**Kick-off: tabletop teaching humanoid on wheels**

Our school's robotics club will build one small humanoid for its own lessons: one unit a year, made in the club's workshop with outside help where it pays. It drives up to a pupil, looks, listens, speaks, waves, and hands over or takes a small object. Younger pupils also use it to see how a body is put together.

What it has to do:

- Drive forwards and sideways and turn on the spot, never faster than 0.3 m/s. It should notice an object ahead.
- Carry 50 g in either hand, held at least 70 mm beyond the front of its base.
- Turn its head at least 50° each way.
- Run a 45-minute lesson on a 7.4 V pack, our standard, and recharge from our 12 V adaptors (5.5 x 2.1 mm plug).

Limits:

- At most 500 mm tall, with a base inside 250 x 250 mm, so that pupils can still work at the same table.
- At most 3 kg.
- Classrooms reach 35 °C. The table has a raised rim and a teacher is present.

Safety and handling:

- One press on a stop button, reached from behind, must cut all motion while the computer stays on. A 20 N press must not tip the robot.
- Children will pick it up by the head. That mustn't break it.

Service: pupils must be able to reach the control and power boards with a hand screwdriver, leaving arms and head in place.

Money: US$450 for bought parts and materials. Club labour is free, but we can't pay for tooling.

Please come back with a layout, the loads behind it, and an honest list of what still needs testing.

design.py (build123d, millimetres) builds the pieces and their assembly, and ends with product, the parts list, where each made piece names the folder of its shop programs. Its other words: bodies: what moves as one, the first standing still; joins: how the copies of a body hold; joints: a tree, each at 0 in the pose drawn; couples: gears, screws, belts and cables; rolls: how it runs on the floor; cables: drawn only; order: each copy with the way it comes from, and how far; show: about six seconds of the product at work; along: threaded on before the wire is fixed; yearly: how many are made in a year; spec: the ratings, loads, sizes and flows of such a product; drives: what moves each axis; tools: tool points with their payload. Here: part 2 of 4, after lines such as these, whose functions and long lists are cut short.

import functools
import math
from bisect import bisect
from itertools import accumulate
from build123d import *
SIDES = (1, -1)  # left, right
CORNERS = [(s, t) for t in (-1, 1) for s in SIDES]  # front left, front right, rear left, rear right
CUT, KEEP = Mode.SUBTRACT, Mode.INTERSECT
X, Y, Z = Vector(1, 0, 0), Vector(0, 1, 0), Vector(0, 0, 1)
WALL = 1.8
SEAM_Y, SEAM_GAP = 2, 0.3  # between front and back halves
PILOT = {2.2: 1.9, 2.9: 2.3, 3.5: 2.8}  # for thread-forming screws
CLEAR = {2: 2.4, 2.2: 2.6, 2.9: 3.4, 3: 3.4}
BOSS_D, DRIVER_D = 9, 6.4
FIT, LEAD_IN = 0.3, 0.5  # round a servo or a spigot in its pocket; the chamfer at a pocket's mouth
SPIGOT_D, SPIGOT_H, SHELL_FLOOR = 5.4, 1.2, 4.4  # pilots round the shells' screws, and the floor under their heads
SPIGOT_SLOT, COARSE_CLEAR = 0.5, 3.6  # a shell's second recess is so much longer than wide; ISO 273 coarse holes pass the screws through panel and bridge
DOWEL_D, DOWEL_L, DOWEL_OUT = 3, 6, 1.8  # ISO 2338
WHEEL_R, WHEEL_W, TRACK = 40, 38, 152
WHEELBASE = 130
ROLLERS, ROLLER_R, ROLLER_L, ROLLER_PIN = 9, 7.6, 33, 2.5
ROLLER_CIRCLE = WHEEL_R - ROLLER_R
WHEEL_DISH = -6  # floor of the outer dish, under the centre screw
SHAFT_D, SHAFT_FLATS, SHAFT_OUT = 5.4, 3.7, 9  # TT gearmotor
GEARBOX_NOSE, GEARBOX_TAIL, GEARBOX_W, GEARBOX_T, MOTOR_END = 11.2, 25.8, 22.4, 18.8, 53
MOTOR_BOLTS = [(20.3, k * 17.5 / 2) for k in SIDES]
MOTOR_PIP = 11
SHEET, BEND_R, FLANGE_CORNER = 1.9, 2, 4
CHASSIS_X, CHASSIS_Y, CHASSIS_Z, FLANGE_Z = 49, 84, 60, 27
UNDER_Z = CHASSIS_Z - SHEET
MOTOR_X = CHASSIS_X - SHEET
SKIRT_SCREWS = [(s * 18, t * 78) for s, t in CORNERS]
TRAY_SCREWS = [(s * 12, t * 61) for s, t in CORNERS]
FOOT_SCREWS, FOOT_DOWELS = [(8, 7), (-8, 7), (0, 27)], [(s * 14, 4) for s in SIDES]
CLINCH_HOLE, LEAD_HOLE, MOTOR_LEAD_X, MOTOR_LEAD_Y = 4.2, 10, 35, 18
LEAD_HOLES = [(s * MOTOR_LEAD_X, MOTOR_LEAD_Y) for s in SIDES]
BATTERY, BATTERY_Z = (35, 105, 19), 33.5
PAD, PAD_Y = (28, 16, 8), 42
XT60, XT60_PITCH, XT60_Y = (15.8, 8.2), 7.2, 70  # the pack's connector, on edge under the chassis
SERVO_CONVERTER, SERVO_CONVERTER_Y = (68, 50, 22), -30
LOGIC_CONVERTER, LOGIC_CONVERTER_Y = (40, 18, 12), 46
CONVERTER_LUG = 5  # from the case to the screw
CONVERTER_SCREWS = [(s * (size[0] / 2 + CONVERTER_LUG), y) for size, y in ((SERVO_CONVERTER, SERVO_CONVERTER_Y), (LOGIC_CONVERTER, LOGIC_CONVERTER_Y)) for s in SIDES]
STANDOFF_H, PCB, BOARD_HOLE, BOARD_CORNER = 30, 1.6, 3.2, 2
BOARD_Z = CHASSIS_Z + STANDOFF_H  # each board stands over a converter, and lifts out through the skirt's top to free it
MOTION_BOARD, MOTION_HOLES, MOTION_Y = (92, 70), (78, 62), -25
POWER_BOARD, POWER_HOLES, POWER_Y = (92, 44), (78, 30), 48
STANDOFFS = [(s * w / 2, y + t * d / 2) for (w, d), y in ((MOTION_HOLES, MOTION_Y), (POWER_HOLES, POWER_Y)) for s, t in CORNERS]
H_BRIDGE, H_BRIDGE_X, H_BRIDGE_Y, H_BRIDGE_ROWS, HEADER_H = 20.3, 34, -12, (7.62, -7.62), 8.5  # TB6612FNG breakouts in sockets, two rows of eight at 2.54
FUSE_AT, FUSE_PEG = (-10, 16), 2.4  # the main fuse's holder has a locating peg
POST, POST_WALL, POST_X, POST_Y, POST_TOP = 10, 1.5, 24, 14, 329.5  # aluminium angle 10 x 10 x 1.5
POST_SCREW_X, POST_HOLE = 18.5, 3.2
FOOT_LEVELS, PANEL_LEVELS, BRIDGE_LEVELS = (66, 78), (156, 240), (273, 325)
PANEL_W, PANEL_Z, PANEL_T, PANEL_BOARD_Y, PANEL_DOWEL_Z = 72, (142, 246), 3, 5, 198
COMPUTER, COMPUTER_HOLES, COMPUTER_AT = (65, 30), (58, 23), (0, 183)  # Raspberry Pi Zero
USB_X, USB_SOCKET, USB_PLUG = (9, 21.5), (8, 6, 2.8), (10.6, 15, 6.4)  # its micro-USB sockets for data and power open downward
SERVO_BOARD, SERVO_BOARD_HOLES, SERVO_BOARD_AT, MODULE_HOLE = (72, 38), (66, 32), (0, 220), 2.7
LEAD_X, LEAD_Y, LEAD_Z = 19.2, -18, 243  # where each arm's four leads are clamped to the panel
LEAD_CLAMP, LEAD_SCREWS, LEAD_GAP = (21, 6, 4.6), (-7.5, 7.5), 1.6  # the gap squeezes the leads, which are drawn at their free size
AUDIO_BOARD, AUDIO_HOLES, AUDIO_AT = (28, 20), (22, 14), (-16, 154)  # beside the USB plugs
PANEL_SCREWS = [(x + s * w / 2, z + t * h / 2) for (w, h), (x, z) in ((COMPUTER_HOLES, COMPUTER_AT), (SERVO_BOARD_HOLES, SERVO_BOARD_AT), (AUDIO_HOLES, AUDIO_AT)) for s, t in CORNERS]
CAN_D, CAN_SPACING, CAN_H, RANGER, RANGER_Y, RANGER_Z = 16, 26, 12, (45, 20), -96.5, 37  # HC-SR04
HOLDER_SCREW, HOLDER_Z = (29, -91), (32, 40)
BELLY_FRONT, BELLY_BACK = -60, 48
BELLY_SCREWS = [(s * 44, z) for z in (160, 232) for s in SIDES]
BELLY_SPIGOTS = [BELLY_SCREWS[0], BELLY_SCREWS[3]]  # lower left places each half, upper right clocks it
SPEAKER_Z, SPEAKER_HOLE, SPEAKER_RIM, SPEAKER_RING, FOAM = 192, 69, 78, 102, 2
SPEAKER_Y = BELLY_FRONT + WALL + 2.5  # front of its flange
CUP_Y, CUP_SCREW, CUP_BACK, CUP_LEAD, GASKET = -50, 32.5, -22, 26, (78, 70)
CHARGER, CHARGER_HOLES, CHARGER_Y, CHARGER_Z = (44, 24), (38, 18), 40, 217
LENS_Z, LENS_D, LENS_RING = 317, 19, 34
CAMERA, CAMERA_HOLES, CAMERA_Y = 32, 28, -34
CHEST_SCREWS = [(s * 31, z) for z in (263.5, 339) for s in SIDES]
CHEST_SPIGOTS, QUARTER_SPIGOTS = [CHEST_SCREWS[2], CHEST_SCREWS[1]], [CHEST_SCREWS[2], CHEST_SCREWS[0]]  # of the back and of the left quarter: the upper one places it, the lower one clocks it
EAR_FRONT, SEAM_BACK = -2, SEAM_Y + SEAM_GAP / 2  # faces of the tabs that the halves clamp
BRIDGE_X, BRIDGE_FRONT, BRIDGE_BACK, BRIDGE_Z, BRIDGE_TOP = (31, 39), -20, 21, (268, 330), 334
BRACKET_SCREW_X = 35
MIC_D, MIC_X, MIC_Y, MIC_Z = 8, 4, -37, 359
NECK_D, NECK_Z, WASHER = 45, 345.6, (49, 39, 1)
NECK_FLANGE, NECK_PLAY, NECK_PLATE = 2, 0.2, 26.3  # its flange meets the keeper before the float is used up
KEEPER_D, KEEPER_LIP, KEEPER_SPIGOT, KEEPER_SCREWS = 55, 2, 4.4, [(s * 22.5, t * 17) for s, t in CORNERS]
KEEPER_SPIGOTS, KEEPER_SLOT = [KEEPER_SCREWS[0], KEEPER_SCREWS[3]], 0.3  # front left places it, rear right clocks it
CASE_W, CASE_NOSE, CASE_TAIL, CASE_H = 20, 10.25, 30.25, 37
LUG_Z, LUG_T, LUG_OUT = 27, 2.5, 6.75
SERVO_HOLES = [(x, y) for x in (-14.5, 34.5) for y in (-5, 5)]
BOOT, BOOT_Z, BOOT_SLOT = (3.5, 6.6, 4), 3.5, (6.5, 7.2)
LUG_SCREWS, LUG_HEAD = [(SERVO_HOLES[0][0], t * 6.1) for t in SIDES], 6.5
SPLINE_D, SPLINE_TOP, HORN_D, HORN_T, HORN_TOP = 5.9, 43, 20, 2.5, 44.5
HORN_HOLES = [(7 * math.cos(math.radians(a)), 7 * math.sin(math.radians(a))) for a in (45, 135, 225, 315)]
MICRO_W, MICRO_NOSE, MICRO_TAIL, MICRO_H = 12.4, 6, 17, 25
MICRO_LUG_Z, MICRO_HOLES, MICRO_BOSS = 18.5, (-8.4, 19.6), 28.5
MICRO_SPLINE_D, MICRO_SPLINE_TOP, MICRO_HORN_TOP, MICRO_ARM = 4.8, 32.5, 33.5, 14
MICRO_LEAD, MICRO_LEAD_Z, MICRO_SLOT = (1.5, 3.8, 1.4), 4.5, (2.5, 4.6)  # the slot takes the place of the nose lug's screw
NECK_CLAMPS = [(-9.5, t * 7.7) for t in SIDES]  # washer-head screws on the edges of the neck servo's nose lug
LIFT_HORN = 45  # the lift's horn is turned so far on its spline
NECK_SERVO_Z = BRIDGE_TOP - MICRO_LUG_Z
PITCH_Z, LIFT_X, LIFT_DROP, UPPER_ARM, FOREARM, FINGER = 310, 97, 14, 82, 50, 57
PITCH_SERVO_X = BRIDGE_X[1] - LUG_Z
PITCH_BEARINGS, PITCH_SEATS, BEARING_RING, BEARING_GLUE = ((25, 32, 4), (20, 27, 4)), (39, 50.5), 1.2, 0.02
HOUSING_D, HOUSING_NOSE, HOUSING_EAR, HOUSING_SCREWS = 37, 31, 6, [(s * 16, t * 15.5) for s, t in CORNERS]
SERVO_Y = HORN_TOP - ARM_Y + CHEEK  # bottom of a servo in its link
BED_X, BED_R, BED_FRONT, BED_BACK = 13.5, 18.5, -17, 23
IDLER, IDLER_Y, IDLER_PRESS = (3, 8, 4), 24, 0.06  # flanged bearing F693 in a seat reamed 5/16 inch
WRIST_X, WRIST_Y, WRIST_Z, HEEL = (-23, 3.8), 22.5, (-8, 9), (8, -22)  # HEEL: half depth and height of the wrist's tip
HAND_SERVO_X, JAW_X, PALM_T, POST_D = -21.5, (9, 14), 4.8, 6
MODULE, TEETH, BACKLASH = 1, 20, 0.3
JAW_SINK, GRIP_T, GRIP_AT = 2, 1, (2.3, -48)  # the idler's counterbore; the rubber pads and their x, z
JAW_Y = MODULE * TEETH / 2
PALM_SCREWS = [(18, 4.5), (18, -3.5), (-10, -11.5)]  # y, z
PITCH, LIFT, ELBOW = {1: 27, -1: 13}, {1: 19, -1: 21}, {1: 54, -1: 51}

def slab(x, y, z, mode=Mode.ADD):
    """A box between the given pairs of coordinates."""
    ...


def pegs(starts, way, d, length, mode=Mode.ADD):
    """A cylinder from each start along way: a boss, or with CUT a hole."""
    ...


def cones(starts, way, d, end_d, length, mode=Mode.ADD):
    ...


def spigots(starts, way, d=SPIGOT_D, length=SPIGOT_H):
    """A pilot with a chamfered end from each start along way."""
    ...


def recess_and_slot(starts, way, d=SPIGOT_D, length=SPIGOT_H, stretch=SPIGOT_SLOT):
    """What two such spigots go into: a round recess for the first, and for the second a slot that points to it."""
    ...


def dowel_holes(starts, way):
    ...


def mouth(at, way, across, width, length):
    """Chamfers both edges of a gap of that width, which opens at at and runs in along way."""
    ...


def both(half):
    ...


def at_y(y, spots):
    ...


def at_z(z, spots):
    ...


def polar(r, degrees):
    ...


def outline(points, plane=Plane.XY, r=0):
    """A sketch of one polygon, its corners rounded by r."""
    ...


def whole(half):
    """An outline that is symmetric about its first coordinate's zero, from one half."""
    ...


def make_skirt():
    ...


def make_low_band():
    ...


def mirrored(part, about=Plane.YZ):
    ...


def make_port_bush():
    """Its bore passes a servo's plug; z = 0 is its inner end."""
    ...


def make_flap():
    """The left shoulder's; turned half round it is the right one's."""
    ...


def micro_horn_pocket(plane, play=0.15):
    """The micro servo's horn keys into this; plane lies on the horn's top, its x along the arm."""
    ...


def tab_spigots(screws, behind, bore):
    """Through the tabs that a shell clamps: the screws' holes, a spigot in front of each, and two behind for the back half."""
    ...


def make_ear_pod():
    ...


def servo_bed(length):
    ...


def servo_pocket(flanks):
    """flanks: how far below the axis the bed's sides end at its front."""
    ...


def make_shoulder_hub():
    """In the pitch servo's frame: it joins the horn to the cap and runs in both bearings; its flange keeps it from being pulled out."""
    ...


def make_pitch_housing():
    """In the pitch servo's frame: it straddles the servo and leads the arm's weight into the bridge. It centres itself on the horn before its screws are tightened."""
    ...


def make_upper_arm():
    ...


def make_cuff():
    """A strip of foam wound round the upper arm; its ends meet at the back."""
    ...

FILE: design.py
def forearm(s):
    """Elbow servo above, hand servo across the wrist. The hand is the same on both sides, turned half round."""
    xs, ys = (lambda *v: [s * k for k in v]), (lambda *v: [s * k - s * JAW_Y for k in v])
    top, end = WRIST_Z[1] - FOREARM, WRIST_Z[0] - FOREARM
    seat, floor = HAND_SERVO_X + MICRO_LUG_Z, HAND_SERVO_X - FIT
    tall = (-FOREARM - MICRO_W / 2 - FIT, -FOREARM + MICRO_W / 2 + FIT)
    with BuildPart() as arm:
        servo_bed(-top)
        section = lambda z, inner, front, back, r: outline([(s * inner, front), (s * 12, front), (s * 12, back), (s * inner, back)], Plane.XY.offset(z), r)
        with BuildPart():  # the wrist, and the heel that runs out under the fingers
            loft([section(top + 11, 0.5 - BED_X, BED_FRONT + 1, WRIST_Y, 3), section(top - 1, WRIST_X[0], -WRIST_Y, WRIST_Y, 4), section(end, WRIST_X[0], -WRIST_Y, WRIST_Y, 4)], ruled=True)
            loft([section(end, -10, 1 - WRIST_Y, WRIST_Y - 1, 3), section(HEEL[1] - FOREARM, -1, -HEEL[0], HEEL[0], 3)])
            slab(xs(WRIST_X[1], 20), both(30), (top, -100), CUT)
        slab(xs(JAW_X[0] - 0.4, 20), both(30), (-FOREARM, JAW_Y + MODULE + 0.6 - FOREARM), CUT)  # room for the jaws' teeth
        servo_pocket(CASE_TAIL)
        slab(xs(floor, 10), ys(-MICRO_NOSE - FIT, MICRO_TAIL + FIT), tall, CUT)
        slab(xs(seat, 10), ys(MICRO_HOLES[0] - 2.6, MICRO_HOLES[1] + 2.6), tall, CUT)
        slab(xs(floor + 2.5, 10), ys(-MICRO_NOSE - MICRO_SLOT[0], 0), [z - FOREARM for z in both(MICRO_SLOT[1] / 2)], CUT)  # way in for its lead
        middle = ys((MICRO_TAIL - MICRO_NOSE) / 2)[0]
        mouth((s * seat, middle, -FOREARM), -s * X, Y, MICRO_NOSE + MICRO_TAIL + 2 * FIT, MICRO_W + 2 * FIT)
        mouth((s * WRIST_X[1], middle, -FOREARM), -s * X, Z, MICRO_W + 2 * FIT, MICRO_NOSE + MICRO_TAIL)
        pegs([(s * seat, ys(MICRO_HOLES[1])[0], -FOREARM)], -s * X, PILOT[2.2], 8.2, CUT)
        pegs([(s * WRIST_X[1], s * y, z - FOREARM) for y, z in PALM_SCREWS], -s * X, PILOT[2.2], 9, CUT)
        slab(xs(floor + 2.5, -BED_X + 1.5), both(20.5), (-FOREARM - 2, tall[1] + 2.7), CUT)  # gallery and groove for the hand's lead
        slab(xs(1.8 - BED_X, -BED_X - 2.5), (9, 14), (tall[1], 0), CUT)
        slab(xs(1.8 - BED_X, -BED_X - 2.5), (-1, 14), (tall[1], top + 12), CUT)  # wide enough here to pass its plug
        slab(xs(-BED_X - 2, -25), (-1, 14), (top + 2.5, top + 12), CUT)
    return arm.part


def make_left_forearm():
    return forearm(1)


def make_right_forearm():
    return forearm(-1)


def make_servo_clamp():
    """Covers the elbow servo's lower lug; its origin is between the two screws."""
    with BuildPart() as clamp:
        slab((-3.9, 2.8), both(CASE_W / 2), (0, 2.5))
        slab((-3.9, -0.5), both(1.2), (0, 2.5), CUT)  # the lug's rib
        pegs([(0, y, 0) for _, y in SERVO_HOLES[:2]], Z, 3.8, 3, CUT)
    return clamp.part


def make_palm():
    """In the hand's frame: holds the micro servo down in its pocket and carries the idler jaw's post."""
    back, face = WRIST_X[1], WRIST_X[1] + PALM_T
    edge = outline(whole([(WRIST_Y, WRIST_Z[1] - FIT), (WRIST_Y, WRIST_Z[0]), HEEL]), r=2)
    with BuildPart() as palm:
        with BuildSketch(Plane.YZ.offset(back)):
            add(edge)
            with Locations((-JAW_Y, 0)):
                Circle(MICRO_W / 2, mode=CUT)
            with Locations((6 - JAW_Y, 0)):
                Circle(3.2, mode=CUT)
        extrude(amount=PALM_T)
        pegs([(face, JAW_Y, 0)], X, POST_D, JAW_X[1] - JAW_SINK + 0.2 - face)
        chamfer(palm.edges().group_by(Axis.X)[-1], 0.3)
        pegs([(back, JAW_Y, 0)], X, PILOT[2.9], 20, CUT)
        pegs([(back, y, z) for y, z in PALM_SCREWS], X, CLEAR[2.2], PALM_T, CUT)
        pegs([(face - 2, y, z) for y, z in PALM_SCREWS], X, 4.8, 2, CUT)
    return palm.part


def tooth(middle):
    """One involute tooth, 20 degrees, on the ray at that angle."""
    pitch_r = MODULE * TEETH / 2
    base_r = pitch_r * math.cos(math.radians(20))
    involute = lambda r: math.tan(a := math.acos(min(base_r / r, 1))) - a
    half = lambda r: math.degrees((math.pi * MODULE / 2 - BACKLASH / 2) / (2 * pitch_r) + involute(pitch_r) - involute(r))
    radii = [pitch_r - 1.6 * MODULE, *[base_r + (pitch_r + MODULE - base_r) * k / 4 for k in range(5)]]
    return [polar(r, middle - half(r)) for r in radii] + [polar(r, middle + half(r)) for r in radii[::-1]]


def jaw(toward, first_tooth, teeth):
    """A bent finger on a gear sector, its pivot along x through the origin; toward: the y of the other jaw."""
    back, face, grip = JAW_X[0], JAW_X[1], JAW_Y - GRIP_T
    plan = [(-8.5, -1), (-8.5, -22), (-4, -38), (3, -FINGER), (grip, -FINGER), (grip, -40), (6, -32), (6, -5)]
    bend = [(face, 12), (face, -33), (-1, -FINGER), (-4, -FINGER + 1.5), (5, -38), (1, -33), (1, HEEL[1] - 2.5), (back, HEEL[1] - 2.5), (back, 12)]
    extrude(outline([(toward * y, z) for y, z in plan], Plane.YZ, 0.9), amount=20, both=True)
    extrude(outline(bend, Plane.XZ, 0.9), amount=20, both=True, mode=KEEP)
    pegs([(back, 0, 0)], X, MODULE * (TEETH - 2.5), face - back)
    for k in range(teeth):
        extrude(outline([(toward * y, z) for y, z in tooth((first_tooth + k) * 360 / TEETH)], Plane.YZ.offset(back)), amount=face - back)


def make_drive_jaw():
    with BuildPart() as finger:
        jaw(1, -1, 8)
        micro_horn_pocket(Plane((HAND_SERVO_X + MICRO_HORN_TOP, 0, 0), -Z, X))
    return finger.part


def make_idler_jaw():
    with BuildPart() as finger:
        jaw(-1, -1.5, 9)
        pegs([(0, 0, 0)], X, POST_D + 0.4, 20, CUT)
        pegs([(JAW_X[1] - JAW_SINK, 0, 0)], X, 9.8, JAW_SINK, CUT)
    return finger.part


def make_grip_pad():
    with BuildPart() as pad:
        extrude(outline([(1.3, 6.5), (6, 6.5), (-2.1, -6.5), (-5.4, -6.5)], r=0.6), amount=GRIP_T)
    return pad.part


# ---------------------------------------------------------------- frame


def deck_holes():
    """(x, y, diameter) of every hole in the chassis's deck."""
    plain = [(x, y, CLEAR[3]) for x, y in SKIRT_SCREWS + STANDOFFS + FOOT_SCREWS]
    clinched = [(x, y, CLINCH_HOLE) for x, y in TRAY_SCREWS + CONVERTER_SCREWS]
    return plain + clinched + [(x, y, POST_HOLE) for x, y in FOOT_DOWELS] + [(x, y, LEAD_HOLE) for x, y in LEAD_HOLES]


def flange_holes():
    """(y, z, diameter) of every hole in a flange: shaft, locating pip and bolts of two TT gearmotors."""
    one = [(0, 0, 8), (MOTOR_PIP, 0, 4.5), *[(along, up, CLEAR[3]) for along, up in MOTOR_BOLTS]]
    return [(t * (WHEELBASE / 2 - along), WHEEL_R + up, d) for t in SIDES for along, up, d in one]


def make_chassis():
    with BuildPart() as chassis:
        with BuildSketch(Plane.XZ) as section:
            with Locations((0, FLANGE_Z)):
                Rectangle(2 * CHASSIS_X, CHASSIS_Z - FLANGE_Z, align=(Align.CENTER, Align.MIN))
                Rectangle(2 * MOTOR_X, UNDER_Z - FLANGE_Z, align=(Align.CENTER, Align.MIN), mode=CUT)
            fillet(section.vertices().group_by(Axis.Y)[-1], BEND_R + SHEET)
            fillet([v for v in section.vertices() if abs(v.Y - UNDER_Z) < 0.01], BEND_R)
        extrude(amount=CHASSIS_Y, both=True)
        fillet(chassis.edges().filter_by(Axis.X).group_by(Axis.Z)[0], FLANGE_CORNER)
        for x, y, d in deck_holes():
            pegs([(x, y, UNDER_Z)], Z, d, SHEET, CUT)
        for y, z, d in flange_holes():
            pegs([(-CHASSIS_X, y, z)], X, d, 2 * CHASSIS_X, CUT)
    return chassis.part


def make_spine_foot():
    """Two dowels place it on the chassis, and its tail spaces the posts."""
    top, tail = FOOT_LEVELS[1] + 5, POST_X - POST - 0.2
    with BuildPart() as foot:
        slab(both(POST_X), (0, POST_Y), (CHASSIS_Z, top))
        extrude(outline([(POST_Y, CHASSIS_Z), (33, CHASSIS_Z), (33, CHASSIS_Z + 10), (POST_Y, top)], Plane.YZ), amount=tail, both=True)
        chamfer([e for e in foot.edges() if e.center().Y > POST_Y + 1 and e.center().Z > CHASSIS_Z + 11], LEAD_IN)
        pegs(at_z(CHASSIS_Z, FOOT_SCREWS), Z, PILOT[2.9], 10, CUT)
        pegs(at_y(POST_Y, post_screws(FOOT_LEVELS)), -Y, PILOT[2.9], 10, CUT)
        dowel_holes(at_z(CHASSIS_Z, FOOT_DOWELS), Z)
    return foot.part


def post_screws(levels):
    return [(s * POST_SCREW_X, z) for z in levels for s in SIDES]


def post_holes(leg):
    """Along the leg that points to the robot's middle."""
    return [leg * (POST_X - POST_SCREW_X) + Z * (z - CHASSIS_Z) for z in sorted([*FOOT_LEVELS, *PANEL_LEVELS, PANEL_DOWEL_Z, *BRIDGE_LEVELS])]


def spine_post(leg):
    with BuildPart() as post:
        extrude(outline([(0, 0), (POST, 0), (POST, POST_WALL), (POST_WALL, POST_WALL), (POST_WALL, POST), (0, POST)]), amount=POST_TOP - CHASSIS_Z)
        pegs(post_holes(leg), X + Y - leg, POST_HOLE, POST_WALL, CUT)
    return post.part


def make_left_post():
    return spine_post(Y)


def make_right_post():
    return spine_post(X)


def make_battery_tray():
    x, y = BATTERY[0] / 2 + FIT, BATTERY[1] / 2 + FIT
    with BuildPart() as tray:
        with BuildSketch(Plane.XY.offset(BATTERY_Z - 2)):
            RectangleRounded(2 * x + 4, 2 * y + 4, 2)
        extrude(amount=UNDER_Z - BATTERY_Z + 2)
        with BuildSketch(Plane.XY.offset(UNDER_Z - 3)):
            with Locations(*[(px, py - math.copysign(2, py)) for px, py in TRAY_SCREWS]):
                RectangleRounded(10, 13, 3)
        extrude(amount=3)
        slab(both(x), both(y), (BATTERY_Z, UNDER_Z), CUT)
        slab(both(5), (0, y + 5), (BATTERY_Z, UNDER_Z), CUT)  # notch for the pack's lead
        pegs(at_z(UNDER_Z - 3, TRAY_SCREWS), Z, CLEAR[3], 3, CUT)
    return tray.part


def make_battery_pad():
    """Foam, drawn at its free thickness: the tray squeezes it by three tenths."""
    with BuildPart() as pad:
        with BuildSketch():
            RectangleRounded(*PAD[:2], 2)
        extrude(amount=PAD[2])
    return pad.part


def bare_board(size, holes, bore=BOARD_HOLE):
    with BuildPart() as board:
        with BuildSketch():
            RectangleRounded(*size, BOARD_CORNER)
            with GridLocations(*holes, 2, 2):
                Circle(bore / 2, mode=CUT)
        extrude(amount=PCB)
    return board.part


def make_motion_board():
    return bare_board(MOTION_BOARD, MOTION_HOLES)


def make_power_board():
    with BuildPart() as board:
        add(bare_board(POWER_BOARD, POWER_HOLES))
        pegs([(*FUSE_AT, 0)], Z, FUSE_PEG, PCB, CUT)
    return board.part


def make_servo_board():
    return bare_board(SERVO_BOARD, SERVO_BOARD_HOLES, MODULE_HOLE)


def make_ranger_holder():
    """Slides up behind the ranger's board and keeps its cans in the apron."""
    back = RANGER_Y + PCB + 0.1
    with BuildPart() as holder:
        slab(both(HOLDER_SCREW[0] + 4), (back, HOLDER_SCREW[1] + 4), HOLDER_Z)
        slab(both(RANGER[0] / 2 - 3), (back, back + 2.5), HOLDER_Z, CUT)
        chamfer([e for e in holder.edges().filter_by(Axis.X).group_by(Axis.Z)[-1] if e.center().Y < back + 0.1], 0.6)
        pegs([(s * HOLDER_SCREW[0], HOLDER_SCREW[1], HOLDER_Z[0]) for s in SIDES], Z, CLEAR[2.9], 10, CUT)
    return holder.part


def make_spine_panel():
    front = POST_Y - PANEL_T
    with BuildPart() as panel:
        with BuildSketch(Plane.XZ.offset(-POST_Y)):
            with Locations((0, sum(PANEL_Z) / 2)):
                RectangleRounded(PANEL_W, PANEL_Z[1] - PANEL_Z[0], 5)
            for x, z in BELLY_SCREWS[::2]:
                with Locations((0, z)):
                    SlotCenterToCenter(2 * x, BOSS_D - 1)
                    RectangleRounded(2 * x - 12, 16, 4)
            with Locations(COMPUTER_AT):
                RectangleRounded(24, 22, 5, mode=CUT)
        extrude(amount=PANEL_T)
        pegs(at_y(front, BELLY_SCREWS), -Y, BOSS_D - 1, front - SEAM_Y + SEAM_GAP / 2)
        spigots(at_y(SEAM_Y - SEAM_GAP / 2, BELLY_SPIGOTS), -Y)
        pegs(at_y(front, post_screws([*PANEL_LEVELS, PANEL_DOWEL_Z])), -Y, 7, 5.5)
        pegs(at_y(front, PANEL_SCREWS), -Y, 5.5, front - PANEL_BOARD_Y)
        for s in SIDES:  # anvils of the lead clamps
            slab([s * LEAD_X + x for x in both(LEAD_CLAMP[0] / 2)], (LEAD_Y, front), [LEAD_Z + z for z in both(LEAD_CLAMP[1] / 2)])
            pegs([(s * LEAD_X + x, LEAD_Y, LEAD_Z) for x in LEAD_SCREWS], Y, PILOT[2.2], 7, CUT)
        pegs(at_y(POST_Y, BELLY_SCREWS), -Y, COARSE_CLEAR, 20, CUT)
        recess_and_slot(at_y(POST_Y, BELLY_SPIGOTS), -Y)
        cones(at_y(POST_Y - SPIGOT_H - 0.2, BELLY_SPIGOTS), -Y, SPIGOT_D + FIT, COARSE_CLEAR, 1.4, CUT)  # their roofs need no support
        dowel_holes(at_y(POST_Y, post_screws([PANEL_DOWEL_Z])), -Y)
        pegs(at_y(POST_Y, post_screws(PANEL_LEVELS)), -Y, PILOT[2.9], 10, CUT)
        pegs(at_y(PANEL_BOARD_Y, PANEL_SCREWS), Y, PILOT[2.2], 7.5, CUT)
    return panel.part


def make_lead_clamp():
    """Grips four servo leads, so that a moving arm doesn't pull on their plugs."""
    width, height, thick = LEAD_CLAMP
    with BuildPart() as clamp:
        slab(both(width / 2), both(height / 2), (0, thick))
        slab(both(5.1), both(height), (0, LEAD_GAP), CUT)
        pegs([(x, 0, 0) for x in LEAD_SCREWS], Z, CLEAR[2.2], thick, CUT)
    return clamp.part


def make_shoulder_bridge():
    """Straddles the posts and rests on their tops. It holds both pitch servos with their housings, and the neck's servo, washer and keeper."""
    (inside, outside), (bottom, roof), depth = BRIDGE_X, BRIDGE_Z, (BRIDGE_FRONT, BRIDGE_BACK)
    seat, micro, channel = NECK_Z - WASHER[2], MICRO_W / 2 + FIT, POST_X + 0.2
    window = (CASE_W + 2 * FIT, CASE_NOSE + CASE_TAIL + 2 * FIT)
    with BuildPart() as bridge:
        slab(both(outside), depth, (bottom, BRIDGE_TOP))
        slab(both(inside), (BRIDGE_FRONT, POST_Y - PANEL_T), (bottom, roof), CUT)
        slab(both(channel), (POST_Y, BRIDGE_BACK), (bottom, POST_TOP), CUT)
        mouth((0, BRIDGE_BACK, (bottom + POST_TOP) / 2), -Y, X, 2 * channel, POST_TOP - bottom)
        slab(both(NECK_PLATE), depth, (BRIDGE_TOP, seat))
        pegs([(0, 0, BRIDGE_TOP)], Z, WASHER[1] - 2, 20, CUT)
        spigots(at_z(seat, KEEPER_SPIGOTS), Z, KEEPER_SPIGOT, 1)
        pegs(at_z(seat + 1, KEEPER_SCREWS), -Z, PILOT[2.2], 9, CUT)
        slab(both(micro + 2), (-24, POST_Y), (roof - 3.5, BRIDGE_TOP))  # the neck servo's seat
        pegs([(y, -x, roof - 3.5) for x, y in NECK_CLAMPS], Z, LUG_HEAD, BRIDGE_TOP + LUG_T - roof + 3.5)
        slab(both(micro), (-30, POST_Y), (BRIDGE_TOP, NECK_Z), CUT)
        slab(both(micro), (-MICRO_TAIL - FIT, MICRO_NOSE + FIT), (roof - 5, BRIDGE_TOP), CUT)
        slab(both(MICRO_SLOT[1] / 2), (0, MICRO_NOSE + MICRO_SLOT[0]), (roof - 5, BRIDGE_TOP), CUT)  # way in for its lead
        mouth((0, (MICRO_NOSE - MICRO_TAIL) / 2, BRIDGE_TOP), -Z, Y, MICRO_NOSE + MICRO_TAIL + 2 * FIT, 2 * micro)
        mouth((0, -MICRO_TAIL / 2, BRIDGE_TOP), -Z, X, 2 * micro, MICRO_TAIL)
        pegs([(0, -MICRO_HOLES[1], BRIDGE_TOP), *[(y, -x, BRIDGE_TOP + LUG_T) for x, y in NECK_CLAMPS]], -Z, PILOT[2.2], 10.5, CUT)
        for x, z in CHEST_SCREWS:  # tabs that the chest's halves clamp
            slab([x + k for k in both(BOSS_D / 2 + 0.5)], (EAR_FRONT, SEAM_BACK), (z - BOSS_D / 2, z + BOSS_D / 2 + 0.5) if z < bottom else (roof, z + BOSS_D / 2))
        tab_spigots(CHEST_SCREWS, CHEST_SPIGOTS, COARSE_CLEAR)
        pegs(at_y(POST_Y, post_screws(BRIDGE_LEVELS)), -Y, 7.5, 9)
        pegs(at_y(POST_Y, post_screws(BRIDGE_LEVELS)), -Y, PILOT[2.9], 10, CUT)
        for s in SIDES:  # the pitch servo's window, with a slot for its boot and lead
            wall, middle = (s * inside, s * outside), (s * outside, 0, PITCH_Z + (CASE_NOSE - CASE_TAIL) / 2)
            slab(wall, both(window[0] / 2), [middle[2] + z for z in both(window[1] / 2)], CUT)
            slab(wall, both(BOOT_SLOT[1] / 2), (PITCH_Z, PITCH_Z + CASE_NOSE + BOOT_SLOT[0]), CUT)
            mouth(middle, -s * X, Y, *window)
            mouth(middle, -s * X, Z, *window[::-1])
            for screws, d in ((LUG_SCREWS, 2.2), (SERVO_HOLES[2:], 3.5), (HOUSING_SCREWS, 2.9)):
                pegs([(s * inside, y, PITCH_Z - x) for x, y in screws], s * X, PILOT[d], outside - inside, CUT)
        pegs([(s * BRACKET_SCREW_X, BRIDGE_FRONT, LENS_Z) for s in SIDES], Y, PILOT[2.9], 8, CUT)
    return bridge.part


def camera_screws():
    return [(s * CAMERA_HOLES / 2, LENS_Z + t * CAMERA_HOLES / 2) for s, t in CORNERS]


def make_camera_bracket():
    with BuildPart() as bracket:
        with BuildSketch(Plane.XZ.offset(-BRIDGE_FRONT)):
            with Locations((0, LENS_Z)):
                RectangleRounded(CAMERA + 3, CAMERA + 2, 3)
                SlotCenterToCenter(2 * BRACKET_SCREW_X, 10)
            with Locations((0, LENS_Z + CAMERA / 2)):
                RectangleRounded(19, 14, 2, mode=CUT)
        extrude(amount=PANEL_T)
        pegs(at_y(CAMERA_Y + PCB, camera_screws()), Y, 5.5, BRIDGE_FRONT - CAMERA_Y - PCB)
        pegs(at_y(CAMERA_Y + PCB, camera_screws()), Y, PILOT[2.2], 8, CUT)
        pegs([(s * BRACKET_SCREW_X, BRIDGE_FRONT, LENS_Z) for s in SIDES], -Y, CLEAR[2.9], PANEL_T, CUT)
    return bracket.part


def make_speaker_cup():
    """Its z runs backward from the bosses' faces; its rim presses the gasket on the loudspeaker's flange."""
    r, depth, rim = SPEAKER_RIM / 2, CUP_BACK - CUP_Y, SPEAKER_Y + 2 + 0.7 * FOAM - CUP_Y
    spots = [(s * CUP_SCREW, t * CUP_SCREW) for s, t in CORNERS]
    with BuildPart() as cup:
        with BuildSketch():
            for turn in (45, -45):
                SlotCenterToCenter(2 * math.hypot(*spots[0]), BOSS_D + 1, rotation=turn)
            Circle(r - 2, mode=CUT)
        extrude(amount=3)
        revolve(outline([(r - 3.5, rim), (r, rim), (r, 3), (r - 7, depth), (0, depth), (0, depth - WALL), (r - 8.4, depth - WALL), (r - 2, 3), (r - 3.5, 0)], Plane.XZ), Axis.Z)
        pegs(at_z(0, spots), Z, CLEAR[2.9], 3, CUT)
        pegs([(0, CUP_LEAD, depth - 3)], Z, 3.2, 4, CUT)  # stopped with hot glue round the two leads
    return cup.part


def ring(outside, bore, height):
    with BuildPart() as washer:
        with BuildSketch():
            Circle(outside / 2)
            Circle(bore / 2, mode=CUT)
        extrude(amount=height)
    return washer.part


def make_speaker_gasket():
    """Foam, drawn at its free thickness."""
    return ring(*GASKET, FOAM)


def make_thrust_washer():
    return ring(*WASHER)


# ---------------------------------------------------------------- bought units


def roller_place(k, hand):
    """In the wheel's frame: z is its axle."""
    return Rot(0, 0, k * 360 / ROLLERS) * Pos(ROLLER_CIRCLE, 0, 0) * Rot(-45 * hand, 0, 0)


def roller_solid(play):
    """The barrel that keeps the wheel's outline round, on its pin."""
    half, pin = ROLLER_L / 2 + play, ROLLER_PIN / 2 + play / 6
    end = WHEEL_R - math.hypot(ROLLER_CIRCLE, ROLLER_L / 2 / math.sqrt(2)) + 2 * play
    with BuildPart() as roller:
        with BuildSketch(Plane.XZ):
            with BuildLine():
                ThreePointArc((end, -half), (ROLLER_R + 2 * play, 0), (end, half))
                Polyline((end, half), (pin, half), (pin, half + 2), (0, half + 2), (0, -half - 2), (pin, -half - 2), (pin, -half), (end, -half))
            make_face()
        revolve(axis=Axis.Z)
    return roller.part


def make_roller():
    return roller_solid(0)


@functools.cache
def make_left_hand_hub():
    half, step = WHEEL_W / 2, 360 / ROLLERS
    lug = math.degrees(math.atan((ROLLER_L / 2 + 4) / math.sqrt(2) / ROLLER_CIRCLE))
    coupling, shaft_end = CHASSIS_X + 1.5 - TRACK / 2, MOTOR_X + SHAFT_OUT - TRACK / 2
    with BuildPart() as hub:
        for face in SIDES:  # two star plates, each point holding the end of a roller's pin
            points = [polar(r, k * step + face * (lug + a)) for k in range(ROLLERS) for r, a in ((33, -20), (42, -11), (42, 7))[::face]]
            extrude(outline(points, Plane.XY.offset(face * 8.5), 2.5), amount=half - 8.5, dir=face * Z)
        with BuildSketch(Plane.XZ) as round_off:
            Rectangle(WHEEL_R - 0.6, WHEEL_W, align=(Align.MIN, Align.CENTER))
            fillet(round_off.vertices().group_by(Axis.X)[-1], 4)
        revolve(axis=Axis.Z, mode=KEEP)
        pegs([(0, 0, -10)], Z, 47, 20)
        with Locations(*[roller_place(k, 1) for k in range(ROLLERS)]):
            add(roller_solid(0.3), mode=CUT)
        revolve(outline([(5, WHEEL_DISH), (15, WHEEL_DISH), (17, half), (0, half), (0, WHEEL_DISH)], Plane.XZ), Axis.Z, mode=CUT)
        pegs([(0, 0, -half)], Z, 42, 3, CUT)
        pegs([(0, 0, coupling)], Z, 10, 12)
        with BuildSketch(Plane.XY.offset(coupling)):
            Circle(SHAFT_D / 2 + 0.05)
            Rectangle(SHAFT_FLATS + 0.1, 10, mode=KEEP)
        extrude(amount=shaft_end - coupling, mode=CUT)
        pegs([(0, 0, coupling)], Z, CLEAR[2.2], 30, CUT)
    return hub.part


def make_right_hand_hub():
    return mirrored(make_left_hand_hub(), Plane.XZ)


def make_gearbox():
    """TT gearmotor: the shaft stands on z, the mounting face is z = 0, the motor lies along x."""
    with BuildPart() as box:
        slab((-GEARBOX_NOSE, GEARBOX_TAIL), both(GEARBOX_W / 2), (-GEARBOX_T, 0))
        fillet(box.edges().filter_by(Axis.Z).group_by(Axis.X)[0], 4)
        pegs([(GEARBOX_TAIL, 0, -GEARBOX_T / 2)], X, GEARBOX_W, 11)
        slab(both(60), both(20), (-GEARBOX_T, 0), KEEP)
        slab((-GEARBOX_NOSE - 5, 0), both(2.5), (-10.6, -8.2))
        pegs([(MOTOR_PIP, 0, 0)], Z, 4, 1.5)
        pegs(at_z(0, MOTOR_BOLTS), -Z, 3.1, GEARBOX_T, CUT)
        pegs([(0, 0, 0)], -Z, SHAFT_D + 0.1, 12, CUT)
    return box.part


def make_motor_can():
    with BuildPart() as can:
        pegs([(GEARBOX_TAIL + 11, 0, -GEARBOX_T / 2)], X, 20, MOTOR_END - GEARBOX_TAIL - 11)
        slab(both(60), both(20), (2 - GEARBOX_T, -2), KEEP)
    return can.part

def make_motor_shaft():
    with BuildPart() as shaft:
        pegs([(0, 0, -11.9)], Z, SHAFT_D, 11.9 + SHAFT_OUT)
        for s in SIDES:
            slab((s * SHAFT_FLATS / 2, s * 5), both(5), (2, SHAFT_OUT), CUT)
        pegs([(0, 0, SHAFT_OUT)], -Z, PILOT[2.2], 8, CUT)
    return shaft.part


def spline(d, teeth):
    return outline([polar(d / 2 - 0.3 * (k % 2), k * 180 / teeth) for k in range(2 * teeth)])


def make_servo_case():
    with BuildPart() as case:
        slab((-CASE_NOSE, CASE_TAIL), both(CASE_W / 2), (0, CASE_H))
        fillet(case.edges().filter_by(Axis.Z), 1)
        slab((-CASE_NOSE - LUG_OUT, CASE_TAIL + LUG_OUT), both(CASE_W / 2 - 1), (LUG_Z, LUG_Z + LUG_T))
        chamfer([e for k in (0, -1) for e in case.edges().filter_by(Axis.Z).group_by(Axis.X)[k]], 1.5)
        slab((-CASE_NOSE - 3.5, CASE_TAIL + 3.5), both(0.9), (LUG_Z + LUG_T, LUG_Z + 2 * LUG_T))
        pegs([(0, 0, CASE_H)], Z, CASE_W - 1, 1)
        pegs([(0, 0, CASE_H)], Z, 13, 2)
        slab((-CASE_NOSE - BOOT[0], 0), both(BOOT[1] / 2), [BOOT_Z + z for z in both(BOOT[2] / 2)])
        slab((13, 27), both(7.5), (CASE_H - 0.3, CASE_H), CUT)  # the label's recess
        pegs(at_z(LUG_Z, SERVO_HOLES), Z, 4.5, LUG_T, CUT)
        pegs([(0, 0, CASE_H - 8)], Z, SPLINE_D + 0.2, 20, CUT)
    return case.part


def splined_output(d, teeth, root, collar, top, thread):
    with BuildPart() as output:
        pegs([(0, 0, root)], Z, d + 0.1, collar - root)
        extrude(Pos(0, 0, collar) * spline(d, teeth), amount=top - collar)
        pegs([(0, 0, top)], -Z, thread, 6, CUT)
    return output.part


def make_servo_output():
    return splined_output(SPLINE_D, 25, CASE_H - 7.9, CASE_H + 2.2, SPLINE_TOP, 3)


def make_servo_horn():
    with BuildPart() as horn:
        pegs([(0, 0, HORN_TOP)], -Z, HORN_D, HORN_T)
        pegs([(0, 0, HORN_TOP)], -Z, 9, 5)
        extrude(Pos(0, 0, SPLINE_TOP) * spline(SPLINE_D, 25), amount=-5, mode=CUT)
        pegs([(0, 0, HORN_TOP)], -Z, 3.2, 5, CUT)
        pegs(at_z(HORN_TOP, HORN_HOLES), -Z, 2, HORN_T, CUT)
    return horn.part


def make_micro_case():
    with BuildPart() as case:
        slab((-MICRO_NOSE, MICRO_TAIL), both(MICRO_W / 2), (0, MICRO_H))
        slab((MICRO_HOLES[0] - 2.3, MICRO_HOLES[1] + 2.3), both(MICRO_W / 2), (MICRO_LUG_Z, MICRO_LUG_Z + LUG_T))
        slab((-MICRO_NOSE - MICRO_LEAD[0], 0), both(MICRO_LEAD[1] / 2), [MICRO_LEAD_Z + z for z in both(MICRO_LEAD[2] / 2)])  # the root of its lead
        pegs([(0, 0, MICRO_H)], Z, MICRO_W - 0.6, MICRO_BOSS - MICRO_H)
        pegs([(6, 0, MICRO_H)], Z, 5.5, MICRO_BOSS - MICRO_H)
        pegs([(x, 0, MICRO_LUG_Z) for x in MICRO_HOLES], Z, 2.3, LUG_T, CUT)
        pegs([(0, 0, MICRO_H - 4)], Z, MICRO_SPLINE_D + 0.2, 20, CUT)
    return case.part


def make_micro_output():
    return splined_output(MICRO_SPLINE_D, 20, MICRO_H - 3.9, MICRO_BOSS + 0.2, MICRO_SPLINE_TOP, 2)


def make_micro_horn():
    with BuildPart() as horn:
        pegs([(0, 0, MICRO_HORN_TOP)], -Z, 7, 3.2)
        with BuildSketch(Plane.XY.offset(MICRO_HORN_TOP)):
            with Locations((MICRO_ARM / 2 - 1, 0)):
                SlotOverall(MICRO_ARM + 2, 4)
        extrude(amount=-1.5)
        extrude(Pos(0, 0, MICRO_SPLINE_TOP) * spline(MICRO_SPLINE_D, 20), amount=-5, mode=CUT)
        pegs([(0, 0, MICRO_HORN_TOP)], -Z, 2.2, 5, CUT)
    return horn.part


def make_idler_inner_ring():
    return ring(5, IDLER[0], IDLER[2])


def make_idler_outer_ring():
    bore, outside, width = IDLER
    with BuildPart() as outer:
        revolve(outline([(2.55, 0.4), (3.4, 0.4), (3.4, 0), (outside / 2, 0), (outside / 2, width - 0.9), (4.75, width - 0.9), (4.75, width), (3.4, width), (3.4, width - 0.4), (2.55, width - 0.4)], Plane.XZ), Axis.Z)
    return outer.part


def make_inner_race(bore, outside, width):
    return ring(bore + 2 * BEARING_RING, bore, width)


def make_outer_race(bore, outside, width):
    """With its shields."""
    r, inner, shield = outside / 2, outside / 2 - BEARING_RING, bore / 2 + BEARING_RING + 0.05
    with BuildPart() as race:
        revolve(outline([(shield, 0.4), (inner, 0.4), (inner, 0), (r, 0), (r, width), (inner, width), (inner, width - 0.4), (shield, width - 0.4)], Plane.XZ), Axis.Z)
    return race.part


def make_battery():
    with BuildPart() as pack:
        Box(*BATTERY, align=(Align.CENTER, Align.CENTER, Align.MIN))
        fillet(pack.edges().filter_by(Axis.Y), 2.5)
    return pack.part


def make_battery_socket():
    """XT60; its mouth is z = 0."""
    with BuildPart() as socket:
        slab(both(XT60[0] / 2), both(XT60[1] / 2), (-16, 0))
        slab(both(XT60[0] / 2 - 0.8), both(XT60[1] / 2 - 0.8), (-8, 0), CUT)
    return socket.part


def make_battery_plug():
    with BuildPart() as plug:
        slab(both(XT60[0] / 2), both(XT60[1] / 2), (0, 8))
        slab(both(XT60[0] / 2 - 0.78), both(XT60[1] / 2 - 0.78), (-7.7, 0))
    return plug.part


def make_converter(size):
    """A potted step-down converter in a finned case with two lugs."""
    w, d, h = size
    with BuildPart() as case:
        with BuildSketch():
            SlotCenterToCenter(w + 2 * CONVERTER_LUG, 9)
            with GridLocations(w + 2 * CONVERTER_LUG, 0, 2, 1):
                Circle(CLEAR[3] / 2, mode=CUT)
        extrude(amount=2)
        slab(both(w / 2), both(d / 2), (0, h))
        with Locations((0, 0, h)), GridLocations(5, 0, int(w / 5) - 1, 1):
            Box(2.5, d, 6, mode=CUT)
    return case.part


def make_module(size, holes, parts, bore=2.5):
    """A ready-made board with its larger parts: (x, y, width, depth, height) of each."""
    with BuildPart() as module:
        with BuildSketch():
            RectangleRounded(*size, 2)
            with GridLocations(*holes, 2, 2):
                Circle(bore / 2, mode=CUT)
        extrude(amount=PCB)
        for x, y, w, d, h in parts:
            slab((x - w / 2, x + w / 2), (y - d / 2, y + d / 2), (PCB, PCB + h))
    return module.part


def make_computer():
    usb = [(x, (USB_SOCKET[1] - COMPUTER[1]) / 2, *USB_SOCKET) for x in USB_X]
    with BuildPart() as computer:
        add(make_module(COMPUTER, COMPUTER_HOLES, [(0, 11.5, 51, 5, 8.5), (-4, -1, 14, 14, 1.2), (12, -1, 11, 11, 1.5), (-24, 2, 12, 11, 1.4), (-19, -11.5, 11, 7, 3.3), *usb], 2.75))
        with Locations(*[(x, -COMPUTER[1] / 2, PCB + USB_SOCKET[2] / 2) for x in USB_X]):
            Box(6.86, 8, 1.8, mode=CUT)
    return computer.part


def make_usb_plug():
    """Micro-USB B; its shell points along y from the origin."""
    width, length, thick = USB_PLUG
    with BuildPart() as plug:
        slab(both(width / 2), (-length, 0), both(thick / 2))
        fillet(plug.edges().filter_by(Axis.Y), 1.5)
        slab(both(3.45), (0, 3.7), both(0.9))
    return plug.part


def make_charger():
    return make_module(CHARGER, CHARGER_HOLES, [(-18, 0, 6, 8, 7), (18, 0, 6, 8, 7), (0, 3, 10, 10, 4), (0, -6, 6, 5, 1.5), (-10, 2, 6.3, 6.3, 6), (10, 2, 6.3, 6.3, 6)])


def make_servo_header():
    """Its solder tails are left out"""
    with BuildPart() as header:
        slab(both(1.25), both(3.8), (0, 2.5))
        with Locations((0, 0, 5)), GridLocations(0, 2.54, 1, 3):
            Box(0.64, 0.64, 7)
    return header.part


def make_chip(width, height):
    """A square chip; the small parts round it are left out."""
    with BuildPart() as chip:
        slab(both(width / 2), both(width / 2), (0, height))
    return chip.part


def make_servo_plug():
    with BuildPart() as plug:
        slab(both(1.2), both(3.9), (0, 14))
        chamfer(plug.edges().filter_by(Axis.Z).group_by(Axis.X)[-1], 0.6)  # its key
        with GridLocations(0, 2.54, 1, 3):
            Box(0.6, 0.6, 14, mode=CUT)
    return plug.part


def make_bridge_socket():
    """Its solder tails are left out"""
    with BuildPart() as socket:
        slab(both(10.4), both(1.25), (0, HEADER_H))
        with Locations((0, 0, HEADER_H)), GridLocations(2.54, 0, 8, 1):
            Box(0.6, 0.6, 13, mode=CUT)
    return socket.part


def make_h_bridge():
    """z = 0 is the top of its sockets."""
    with BuildPart() as module:
        slab(both(H_BRIDGE / 2), both(H_BRIDGE / 2), (2.5, 2.5 + PCB))
        slab(both(4.1), both(2.7), (2.5 + PCB, 4.2 + PCB))
        for y in H_BRIDGE_ROWS:
            slab(both(H_BRIDGE / 2), (y - 1.25, y + 1.25), (0, 2.5))
            with Locations((0, y, -0.4)), GridLocations(2.54, 0, 8, 1):
                Box(0.64, 0.64, 11.2)
    return module.part


def make_audio_board():
    return make_module(AUDIO_BOARD, AUDIO_HOLES, [(0, 7.5, 15, 2.5, 8.5), (0, -6, 7, 7, 8.5), (0, 1.5, 5, 5, 1), (10, 0, 5, 6, 6)])


def make_camera_board():
    with BuildPart() as board:
        add(make_module((CAMERA, CAMERA), (CAMERA_HOLES, CAMERA_HOLES), [(0, 0, 16, 16, 7)]))
        pegs([(0, 0, PCB + 1)], Z, 12, 6, CUT)  # lens mount M12 x 0.5
    return board.part


def make_camera_lens():
    r, front = LENS_D / 2, CAMERA_Y + PCB + 57.5
    with BuildPart() as lens:
        revolve(outline([(0, PCB + 2), (6, PCB + 2), (6, PCB + 7), (7, PCB + 7), (7, front - 9), (r, front - 9), (r, front - 0.6), (r - 0.6, front), (r - 2.5, front), (3.5, front - 2), (0, front - 2)], Plane.XZ), Axis.Z)
    return lens.part


def make_camera_glass():
    floor = CAMERA_Y + PCB + 55.5
    with BuildPart() as glass:
        with BuildSketch(Plane.XZ):
            with BuildLine():
                dome = TangentArc((0, floor + 1.2), (3.4, floor), tangent=(1, 0))
                Polyline(dome @ 1, (0, floor), dome @ 0)
            make_face()
        revolve(axis=Axis.Z)
    return glass.part


def make_ranger_board():
    """HC-SR04; the front of its board is z = 0."""
    with BuildPart() as board:
        slab(both(RANGER[0] / 2), both(RANGER[1] / 2), (-PCB, 0))
        with Locations((0, -1, -PCB)), GridLocations(13, 0, 3, 1):
            Box(9, 6, 1.6, align=(Align.CENTER, Align.CENTER, Align.MAX))
        slab(both(5), (7, 9.5), (-PCB - 7, -PCB))
    return board.part


def make_ranger_can():
    r = CAN_D / 2
    with BuildPart() as can:
        revolve(outline([(0, 0), (r, 0), (r, CAN_H - 0.5), (r - 0.5, CAN_H), (r - 1.5, CAN_H), (r - 1.5, CAN_H - 1.2), (0, CAN_H - 1.2)], Plane.XZ), Axis.Z)
    return can.part


def make_ranger_mesh():
    with BuildPart() as mesh:
        pegs([(0, 0, CAN_H - 1.2)], Z, CAN_D - 3, 0.6)
    return mesh.part


def make_speaker_frame():
    """Basket, magnet, front gasket and rubber surround; the flange's front is z = 0."""
    r = SPEAKER_RIM / 2
    with BuildPart() as frame:
        with BuildSketch(Plane.XZ):
            with BuildLine():
                edge = Polyline((28, 0), (28, -2), (10, -16), (0, -16), (0, -30), (22.5, -30), (22.5, -18), (19, -18), (34, -2), (r, -2), (r, 2.5), (34, 2.5), (34, 0))
                ThreePointArc(edge @ 1, (31, 2.8), (28, 0))
            make_face()
        revolve(axis=Axis.Z)
    return frame.part


def make_speaker_cone():
    with BuildPart() as cone:
        with BuildSketch(Plane.XZ):
            with BuildLine():
                paper = ThreePointArc((28, 0), (19, -5), (12, -10))
                step = Polyline(paper @ 1, (11, -9.4), (8, -11))
                cap = TangentArc((0, -6), step @ 1, tangent=(1, 0))
                Polyline((0, -6), (0, -12.5), (12, -12.5), (28, -1.5), (28, 0))
            make_face()
        revolve(axis=Axis.Z)
        pegs([(s * 6, -14, -9) for s in SIDES], Z, 3.5, 3)  # eyelets of the coil's leads
    return cone.part


def make_microphone():
    with BuildPart() as capsule:
        pegs([(0, 0, 0)], -Z, MIC_D, 7)
        chamfer(capsule.edges().group_by(Axis.Z)[-1], 0.6)
        pegs([(0, 0, 0)], -Z, 2, 0.6, CUT)
    return capsule.part


def make_rocker_switch():
    with BuildPart() as switch:
        slab(both(10.5), both(7.5), (0, 2))
        slab(both(9.5), both(6.35), (-11, 0))
        for x in (-3.5, 3.5):
            slab((x - 0.4, x + 0.4), both(2.4), (-17.1, -11))
        extrude(outline([(-8.3, 2), (8.3, 2), (8.3, 5.1), (0, 3.1), (-8.3, 3.1)], Plane.XZ), amount=5, both=True)
    return switch.part


def make_charge_socket():
    with BuildPart() as socket:
        revolve(outline([(0, -13), (3.25, -13), (3.25, -8), (4, -8), (4, 0), (5, 0), (5, 2), (2.85, 2), (2.85, -7), (1, -7), (1, 1), (0, 1)], Plane.XZ), Axis.Z)
    return socket.part


def make_stop_button():
    with BuildPart() as button:
        revolve(outline([(0, -22), (7, -22), (7, -10), (8, -10), (8, 0), (9, 0), (9, 5), (6, 5), (6, 9), (12, 9), (12, 13), (9, 16), (0, 17)], Plane.XZ), Axis.Z)
    return button.part


def make_nut(d, flats, height):
    with BuildPart() as nut:
        with BuildSketch():
            RegularPolygon(flats / 2, 6, major_radius=False)
            Circle(d / 2, mode=CUT)
        extrude(amount=height)
    return nut.part


def make_dowel():
    with BuildPart() as dowel:
        pegs([(0, 0, 0)], Z, DOWEL_D, DOWEL_L)
        chamfer(dowel.edges().filter_by(GeomType.CIRCLE), 0.3)
    return dowel.part


def make_clinch_nut():
    with BuildPart() as nut:
        revolve(outline([(1.5, -0.9), (CLINCH_HOLE / 2, -0.9), (CLINCH_HOLE / 2, 0), (3.15, 0), (3.15, 1.5), (1.5, 1.5)], Plane.XZ), Axis.Z)
    return nut.part


def make_grommet():
    r, lip = LEAD_HOLE / 2, 1.5
    with BuildPart() as grommet:
        revolve(outline([(r - 1.4, -lip), (r + 1.2, -lip), (r + 1.8, 0), (r, 0), (r, SHEET), (r + 1.8, SHEET), (r + 1.2, SHEET + lip), (r - 1.4, SHEET + lip)], Plane.XZ), Axis.Z)
    return grommet.part


def make_insert():
    with BuildPart() as insert:
        pegs([(0, 0, 0)], -Z, 4, 4)
        pegs([(0, 0, 0)], -Z, 3, 4, CUT)
    return insert.part


PAN_HEADS = {2: (4, 1.6), 3: (5.6, 2.4), 2.2: (4.2, 1.8), 2.9: (5.5, 2.4), 3.5: (6.6, 2.9)}  # ISO 7045 and tapping screws


@functools.cache
def make_screw(d, length):
    (across, high), r = PAN_HEADS[d], d / 2
    point, tip = (0.8 * d, 0.1 * d) if d in PILOT else (0.12 * d, 0.38 * d)
    with BuildPart() as screw:
        revolve(outline([(0, -length), (tip, -length), (r, point - length), (r, 0), (across / 2, 0), (across / 2, high / 2), (0.3 * across, high), (0, high)], Plane.XZ), Axis.Z)
        with BuildSketch(Plane.XY.offset(high)):
            for turn in (0, 90):
                Rectangle(0.5 * across, 0.12 * across, rotation=turn)
        extrude(amount=-0.55 * high, mode=CUT)
    return screw.part


def make_lug_screw():
    with BuildPart() as screw:
        with Locations((0, 0, 0.6)):
            add(make_screw(2.2, 9.5 + 0.6))
        pegs([(0, 0, 0)], Z, LUG_HEAD, 0.6)
    return screw.part


# ---------------------------------------------------------------- where things lie


def facing(at, way, x=None):
    """A place whose z points along way."""
    return Location(Plane(origin=at, x_dir=x, z_dir=way))


def shoulder(s):
    return Pos(s * LIFT_X, 0, PITCH_Z) * Rot(-PITCH[s], 0, 0) * Pos(0, 0, -LIFT_DROP)


def upper(s):
    return shoulder(s) * Rot(0, -s * LIFT[s], 0)


def elbow(s):
    return upper(s) * Pos(0, 0, -UPPER_ARM)


def fore(s):
    return elbow(s) * Rot(0, s * ELBOW[s], 0)


def hand(s):
    return fore(s) * Pos(0, 0, -FOREARM) * Rot(0, 0, 90 - 90 * s)


def motor(s, t):
    return facing((s * MOTOR_X, t * WHEELBASE / 2, WHEEL_R), s * X, -t * Y)


def wheel(s, t, x=TRACK / 2):
    return facing((s * x, t * WHEELBASE / 2, WHEEL_R), s * X, -Z)


def spot(place, *point):
    return (place * Pos(*point)).position


def heading(place, *way):
    return spot(place, *way) - place.position


IN_LINK = facing((0, SERVO_Y, 0), -Y, -Z)
IN_HAND = facing((HAND_SERVO_X, -JAW_Y, 0), X, Y)
# The six standard servos: pitch, lift and elbow, each left and right; then the micro servos: hands and neck
CASES = [*[facing((s * PITCH_SERVO_X, 0, PITCH_Z), s * X, -Z) for s in SIDES], *[link(s) * IN_LINK for link in (upper, fore) for s in SIDES]]
HORNS = [*[shoulder(s) * facing((s * (PITCH_SERVO_X - LIFT_X), 0, LIFT_DROP), s * X, -Z) for s in SIDES], *[link(s) * IN_LINK * Rot(0, 0, turn) for link, turn in ((shoulder, LIFT_HORN), (elbow, 0)) for s in SIDES]]
MICRO_CASES = [*[hand(s) * IN_HAND for s in SIDES], facing((0, 0, NECK_SERVO_Z), Z, -Y)]
MICRO_HORNS = [*[hand(s) * facing((HAND_SERVO_X, -JAW_Y, 0), X, -Z) for s in SIDES], facing((0, 0, NECK_SERVO_Z), Z, Y)]
FORKS = [link(s) for link in (shoulder, elbow) for s in SIDES]
LINKS = [link(s) for link in (upper, fore) for s in SIDES]
SPEAKER = facing((0, SPEAKER_Y, SPEAKER_Z), -Y, X)
CUP = facing((0, CUP_Y, SPEAKER_Z), Y, X)
RANGER_PLACE = facing((0, RANGER_Y, RANGER_Z), -Y, X)
BATTERY_PLUG = facing((4, XT60_Y, UNDER_Z - XT60[0] / 2), X, Z)
ON_NECK_HORN = Pos(0, 0, NECK_SERVO_Z + MICRO_HORN_TOP)
LEAD_CLAMPS = [facing((s * LEAD_X, LEAD_Y, LEAD_Z), -Y, X) for s in SIDES]
CAMERA_PLACE = facing((0, CAMERA_Y + PCB, LENS_Z), -Y, X)
CHARGER_PLACE = facing((0, CHARGER_Y, CHARGER_Z), -Y, X)
on_panel = lambda at: facing((at[0], PANEL_BOARD_Y, at[1]), -Y, X)
USB_PLACES = [on_panel(COMPUTER_AT) * Pos(x, -COMPUTER[1] / 2, PCB + USB_SOCKET[2] / 2) for x in USB_X]
on_back = lambda at, inset=0: facing((at[0], BELLY_BACK - inset, at[1]), -Y if inset else Y, X)

if __name__ == "__main__":
    screw, m3_nut, grommet = make_screw, make_nut(3, 5.5, 2.4), make_grommet()
    clinch_nut, standoff, dowel, pad = make_clinch_nut(), make_nut(3, 5.5, STANDOFF_H), make_dowel(), make_battery_pad()
    lug_screw, header, usb_plug, port_bush, housing = make_lug_screw(), make_servo_header(), make_usb_plug(), make_port_bush(), make_pitch_housing()
    inner_races, outer_races = [make_inner_race(*size) for size in PITCH_BEARINGS], [make_outer_race(*size) for size in PITCH_BEARINGS]
    lock_washer, lead_clamp, grip_pad = ring(6.2, 3.1, 0.8), make_lead_clamp(), make_grip_pad()
    bridge_socket, h_bridge = make_bridge_socket(), make_h_bridge()
    current_monitor, load_switch = make_chip(4, 0.9), make_chip(2, 0.8)
    gearbox, motor_can, motor_shaft, roller = make_gearbox(), make_motor_can(), make_motor_shaft(), make_roller()
    left_hand_hub, right_hand_hub = make_left_hand_hub(), make_right_hand_hub()
    servo_case, servo_output, servo_horn = make_servo_case(), make_servo_output(), make_servo_horn()
    micro_case, micro_output, micro_horn = make_micro_case(), make_micro_output(), make_micro_horn()
    inner_ring, outer_ring, insert, washer = make_idler_inner_ring(), make_idler_outer_ring(), make_insert(), ring(9, 3.2, 0.8)
    shoulder_hub, upper_arm, cuff, clamp = make_shoulder_hub(), make_upper_arm(), make_cuff(), make_servo_clamp()
    palm, drive_jaw, idler_jaw, flap, ear_pod = make_palm(), make_drive_jaw(), make_idler_jaw(), make_flap(), make_ear_pod()
    can, mesh, plug, lug_top = make_ranger_can(), make_ranger_mesh(), make_servo_plug(), LUG_Z + LUG_T

    assembly = Compound(children=[
        Pos() * make_chassis(),  # Chassis-1
        *[Pos(x, y, CHASSIS_Z) * clinch_nut for x, y in TRAY_SCREWS],  # Clinch nut
        *[facing((x, y, UNDER_Z), -Z) * clinch_nut for x, y in CONVERTER_SCREWS],  # Clinch nut
        *[Pos(x, y, UNDER_Z) * grommet for x, y in LEAD_HOLES],  # Grommet
        *[Pos(x, y, CHASSIS_Z) * standoff for x, y in STANDOFFS],  # Standoff
        *[facing((x, y, UNDER_Z), -Z) * screw(3, 8) for x, y in STANDOFFS],  # Standoff screw
        Pos() * make_spine_foot(),  # Spine foot-1
        *[Pos(x, y, CHASSIS_Z - DOWEL_OUT) * dowel for x, y in FOOT_DOWELS],  # Dowel
        *[facing((x, POST_Y + DOWEL_OUT, z), -Y) * dowel for x, z in post_screws([PANEL_DOWEL_Z])],  # Dowel
        *[facing((x, y, UNDER_Z), -Z) * screw(2.9, 9.5) for x, y in FOOT_SCREWS + SKIRT_SCREWS],  # Chassis screw
        Pos(POST_X, POST_Y, CHASSIS_Z) * Rot(0, 0, 90) * make_left_post(),  # Left post-1
        Pos(-POST_X, POST_Y, CHASSIS_Z) * make_right_post(),  # Right post-1
        *[facing((x, POST_Y + POST_WALL, z), Y) * screw(2.9, 9.5) for x, z in post_screws(FOOT_LEVELS + PANEL_LEVELS + BRIDGE_LEVELS)],  # Post screw
        Pos(0, SERVO_CONVERTER_Y, CHASSIS_Z) * make_converter(SERVO_CONVERTER),  # Servo converter-1
        Pos(0, LOGIC_CONVERTER_Y, CHASSIS_Z) * make_converter(LOGIC_CONVERTER),  # Logic converter-1
        *[Pos(x, y, CHASSIS_Z + 2) * screw(3, 6) for x, y in CONVERTER_SCREWS],  # Converter screw
        *[motor(s, t) * gearbox for s, t in CORNERS],  # Gear motor
        *[motor(s, t) * motor_can for s, t in CORNERS],  # Motor can
        *[wheel(s, t, MOTOR_X) * motor_shaft for s, t in CORNERS],  # Motor shaft
        *[motor(s, t) * Pos(x, y, SHEET) * lock_washer for s, t in CORNERS for x, y in MOTOR_BOLTS],  # Lock washer
        *[motor(s, t) * Pos(x, y, SHEET + 0.8) * screw(3, 25) for s, t in CORNERS for x, y in MOTOR_BOLTS],  # Motor bolt
        *[motor(s, t) * Pos(x, y, -GEARBOX_T - 2.4) * m3_nut for s, t in CORNERS for x, y in MOTOR_BOLTS],  # Motor nut
        *[wheel(s, t) * left_hand_hub for s, t in CORNERS if s != t],  # Wheel hub A
        *[wheel(s, t) * right_hand_hub for s, t in CORNERS if s == t],  # Wheel hub B
        *[wheel(s, t) * roller_place(k, -s * t) * roller for s, t in CORNERS for k in range(ROLLERS)],  # Roller
        *[wheel(s, t) * Pos(0, 0, WHEEL_DISH) * screw(2.2, 19) for s, t in CORNERS],  # Wheel screw
        Pos(0, 0, BATTERY_Z) * make_battery(),  # Battery-1
        BATTERY_PLUG * make_battery_socket(),  # Battery socket-1
        BATTERY_PLUG * make_battery_plug(),  # Battery plug-1
        *[Pos(0, t * PAD_Y, UNDER_Z - PAD[2]) * pad for t in SIDES],  # Battery pad
        Pos() * make_battery_tray(),  # Battery tray-1
        *[facing((x, y, UNDER_Z - 3), -Z) * screw(3, 8) for x, y in TRAY_SCREWS],  # Tray screw
        Pos(0, MOTION_Y, BOARD_Z) * make_motion_board(),  # Motion board-1
        *[Pos(s * H_BRIDGE_X, MOTION_Y + H_BRIDGE_Y + y, BOARD_Z + PCB) * bridge_socket for s in SIDES for y in H_BRIDGE_ROWS],  # Bridge socket
        *[Pos(s * H_BRIDGE_X, MOTION_Y + H_BRIDGE_Y, BOARD_Z + PCB + HEADER_H) * h_bridge for s in SIDES],  # Bridge module
        Pos(0, POWER_Y, BOARD_Z) * make_power_board(),  # Power board-1
        *[Pos(x, y, BOARD_Z + PCB) * screw(3, 6) for x, y in STANDOFFS],  # Board screw
        Pos() * make_skirt(),  # Skirt-1
        Pos() * make_low_band(),  # Low band-1
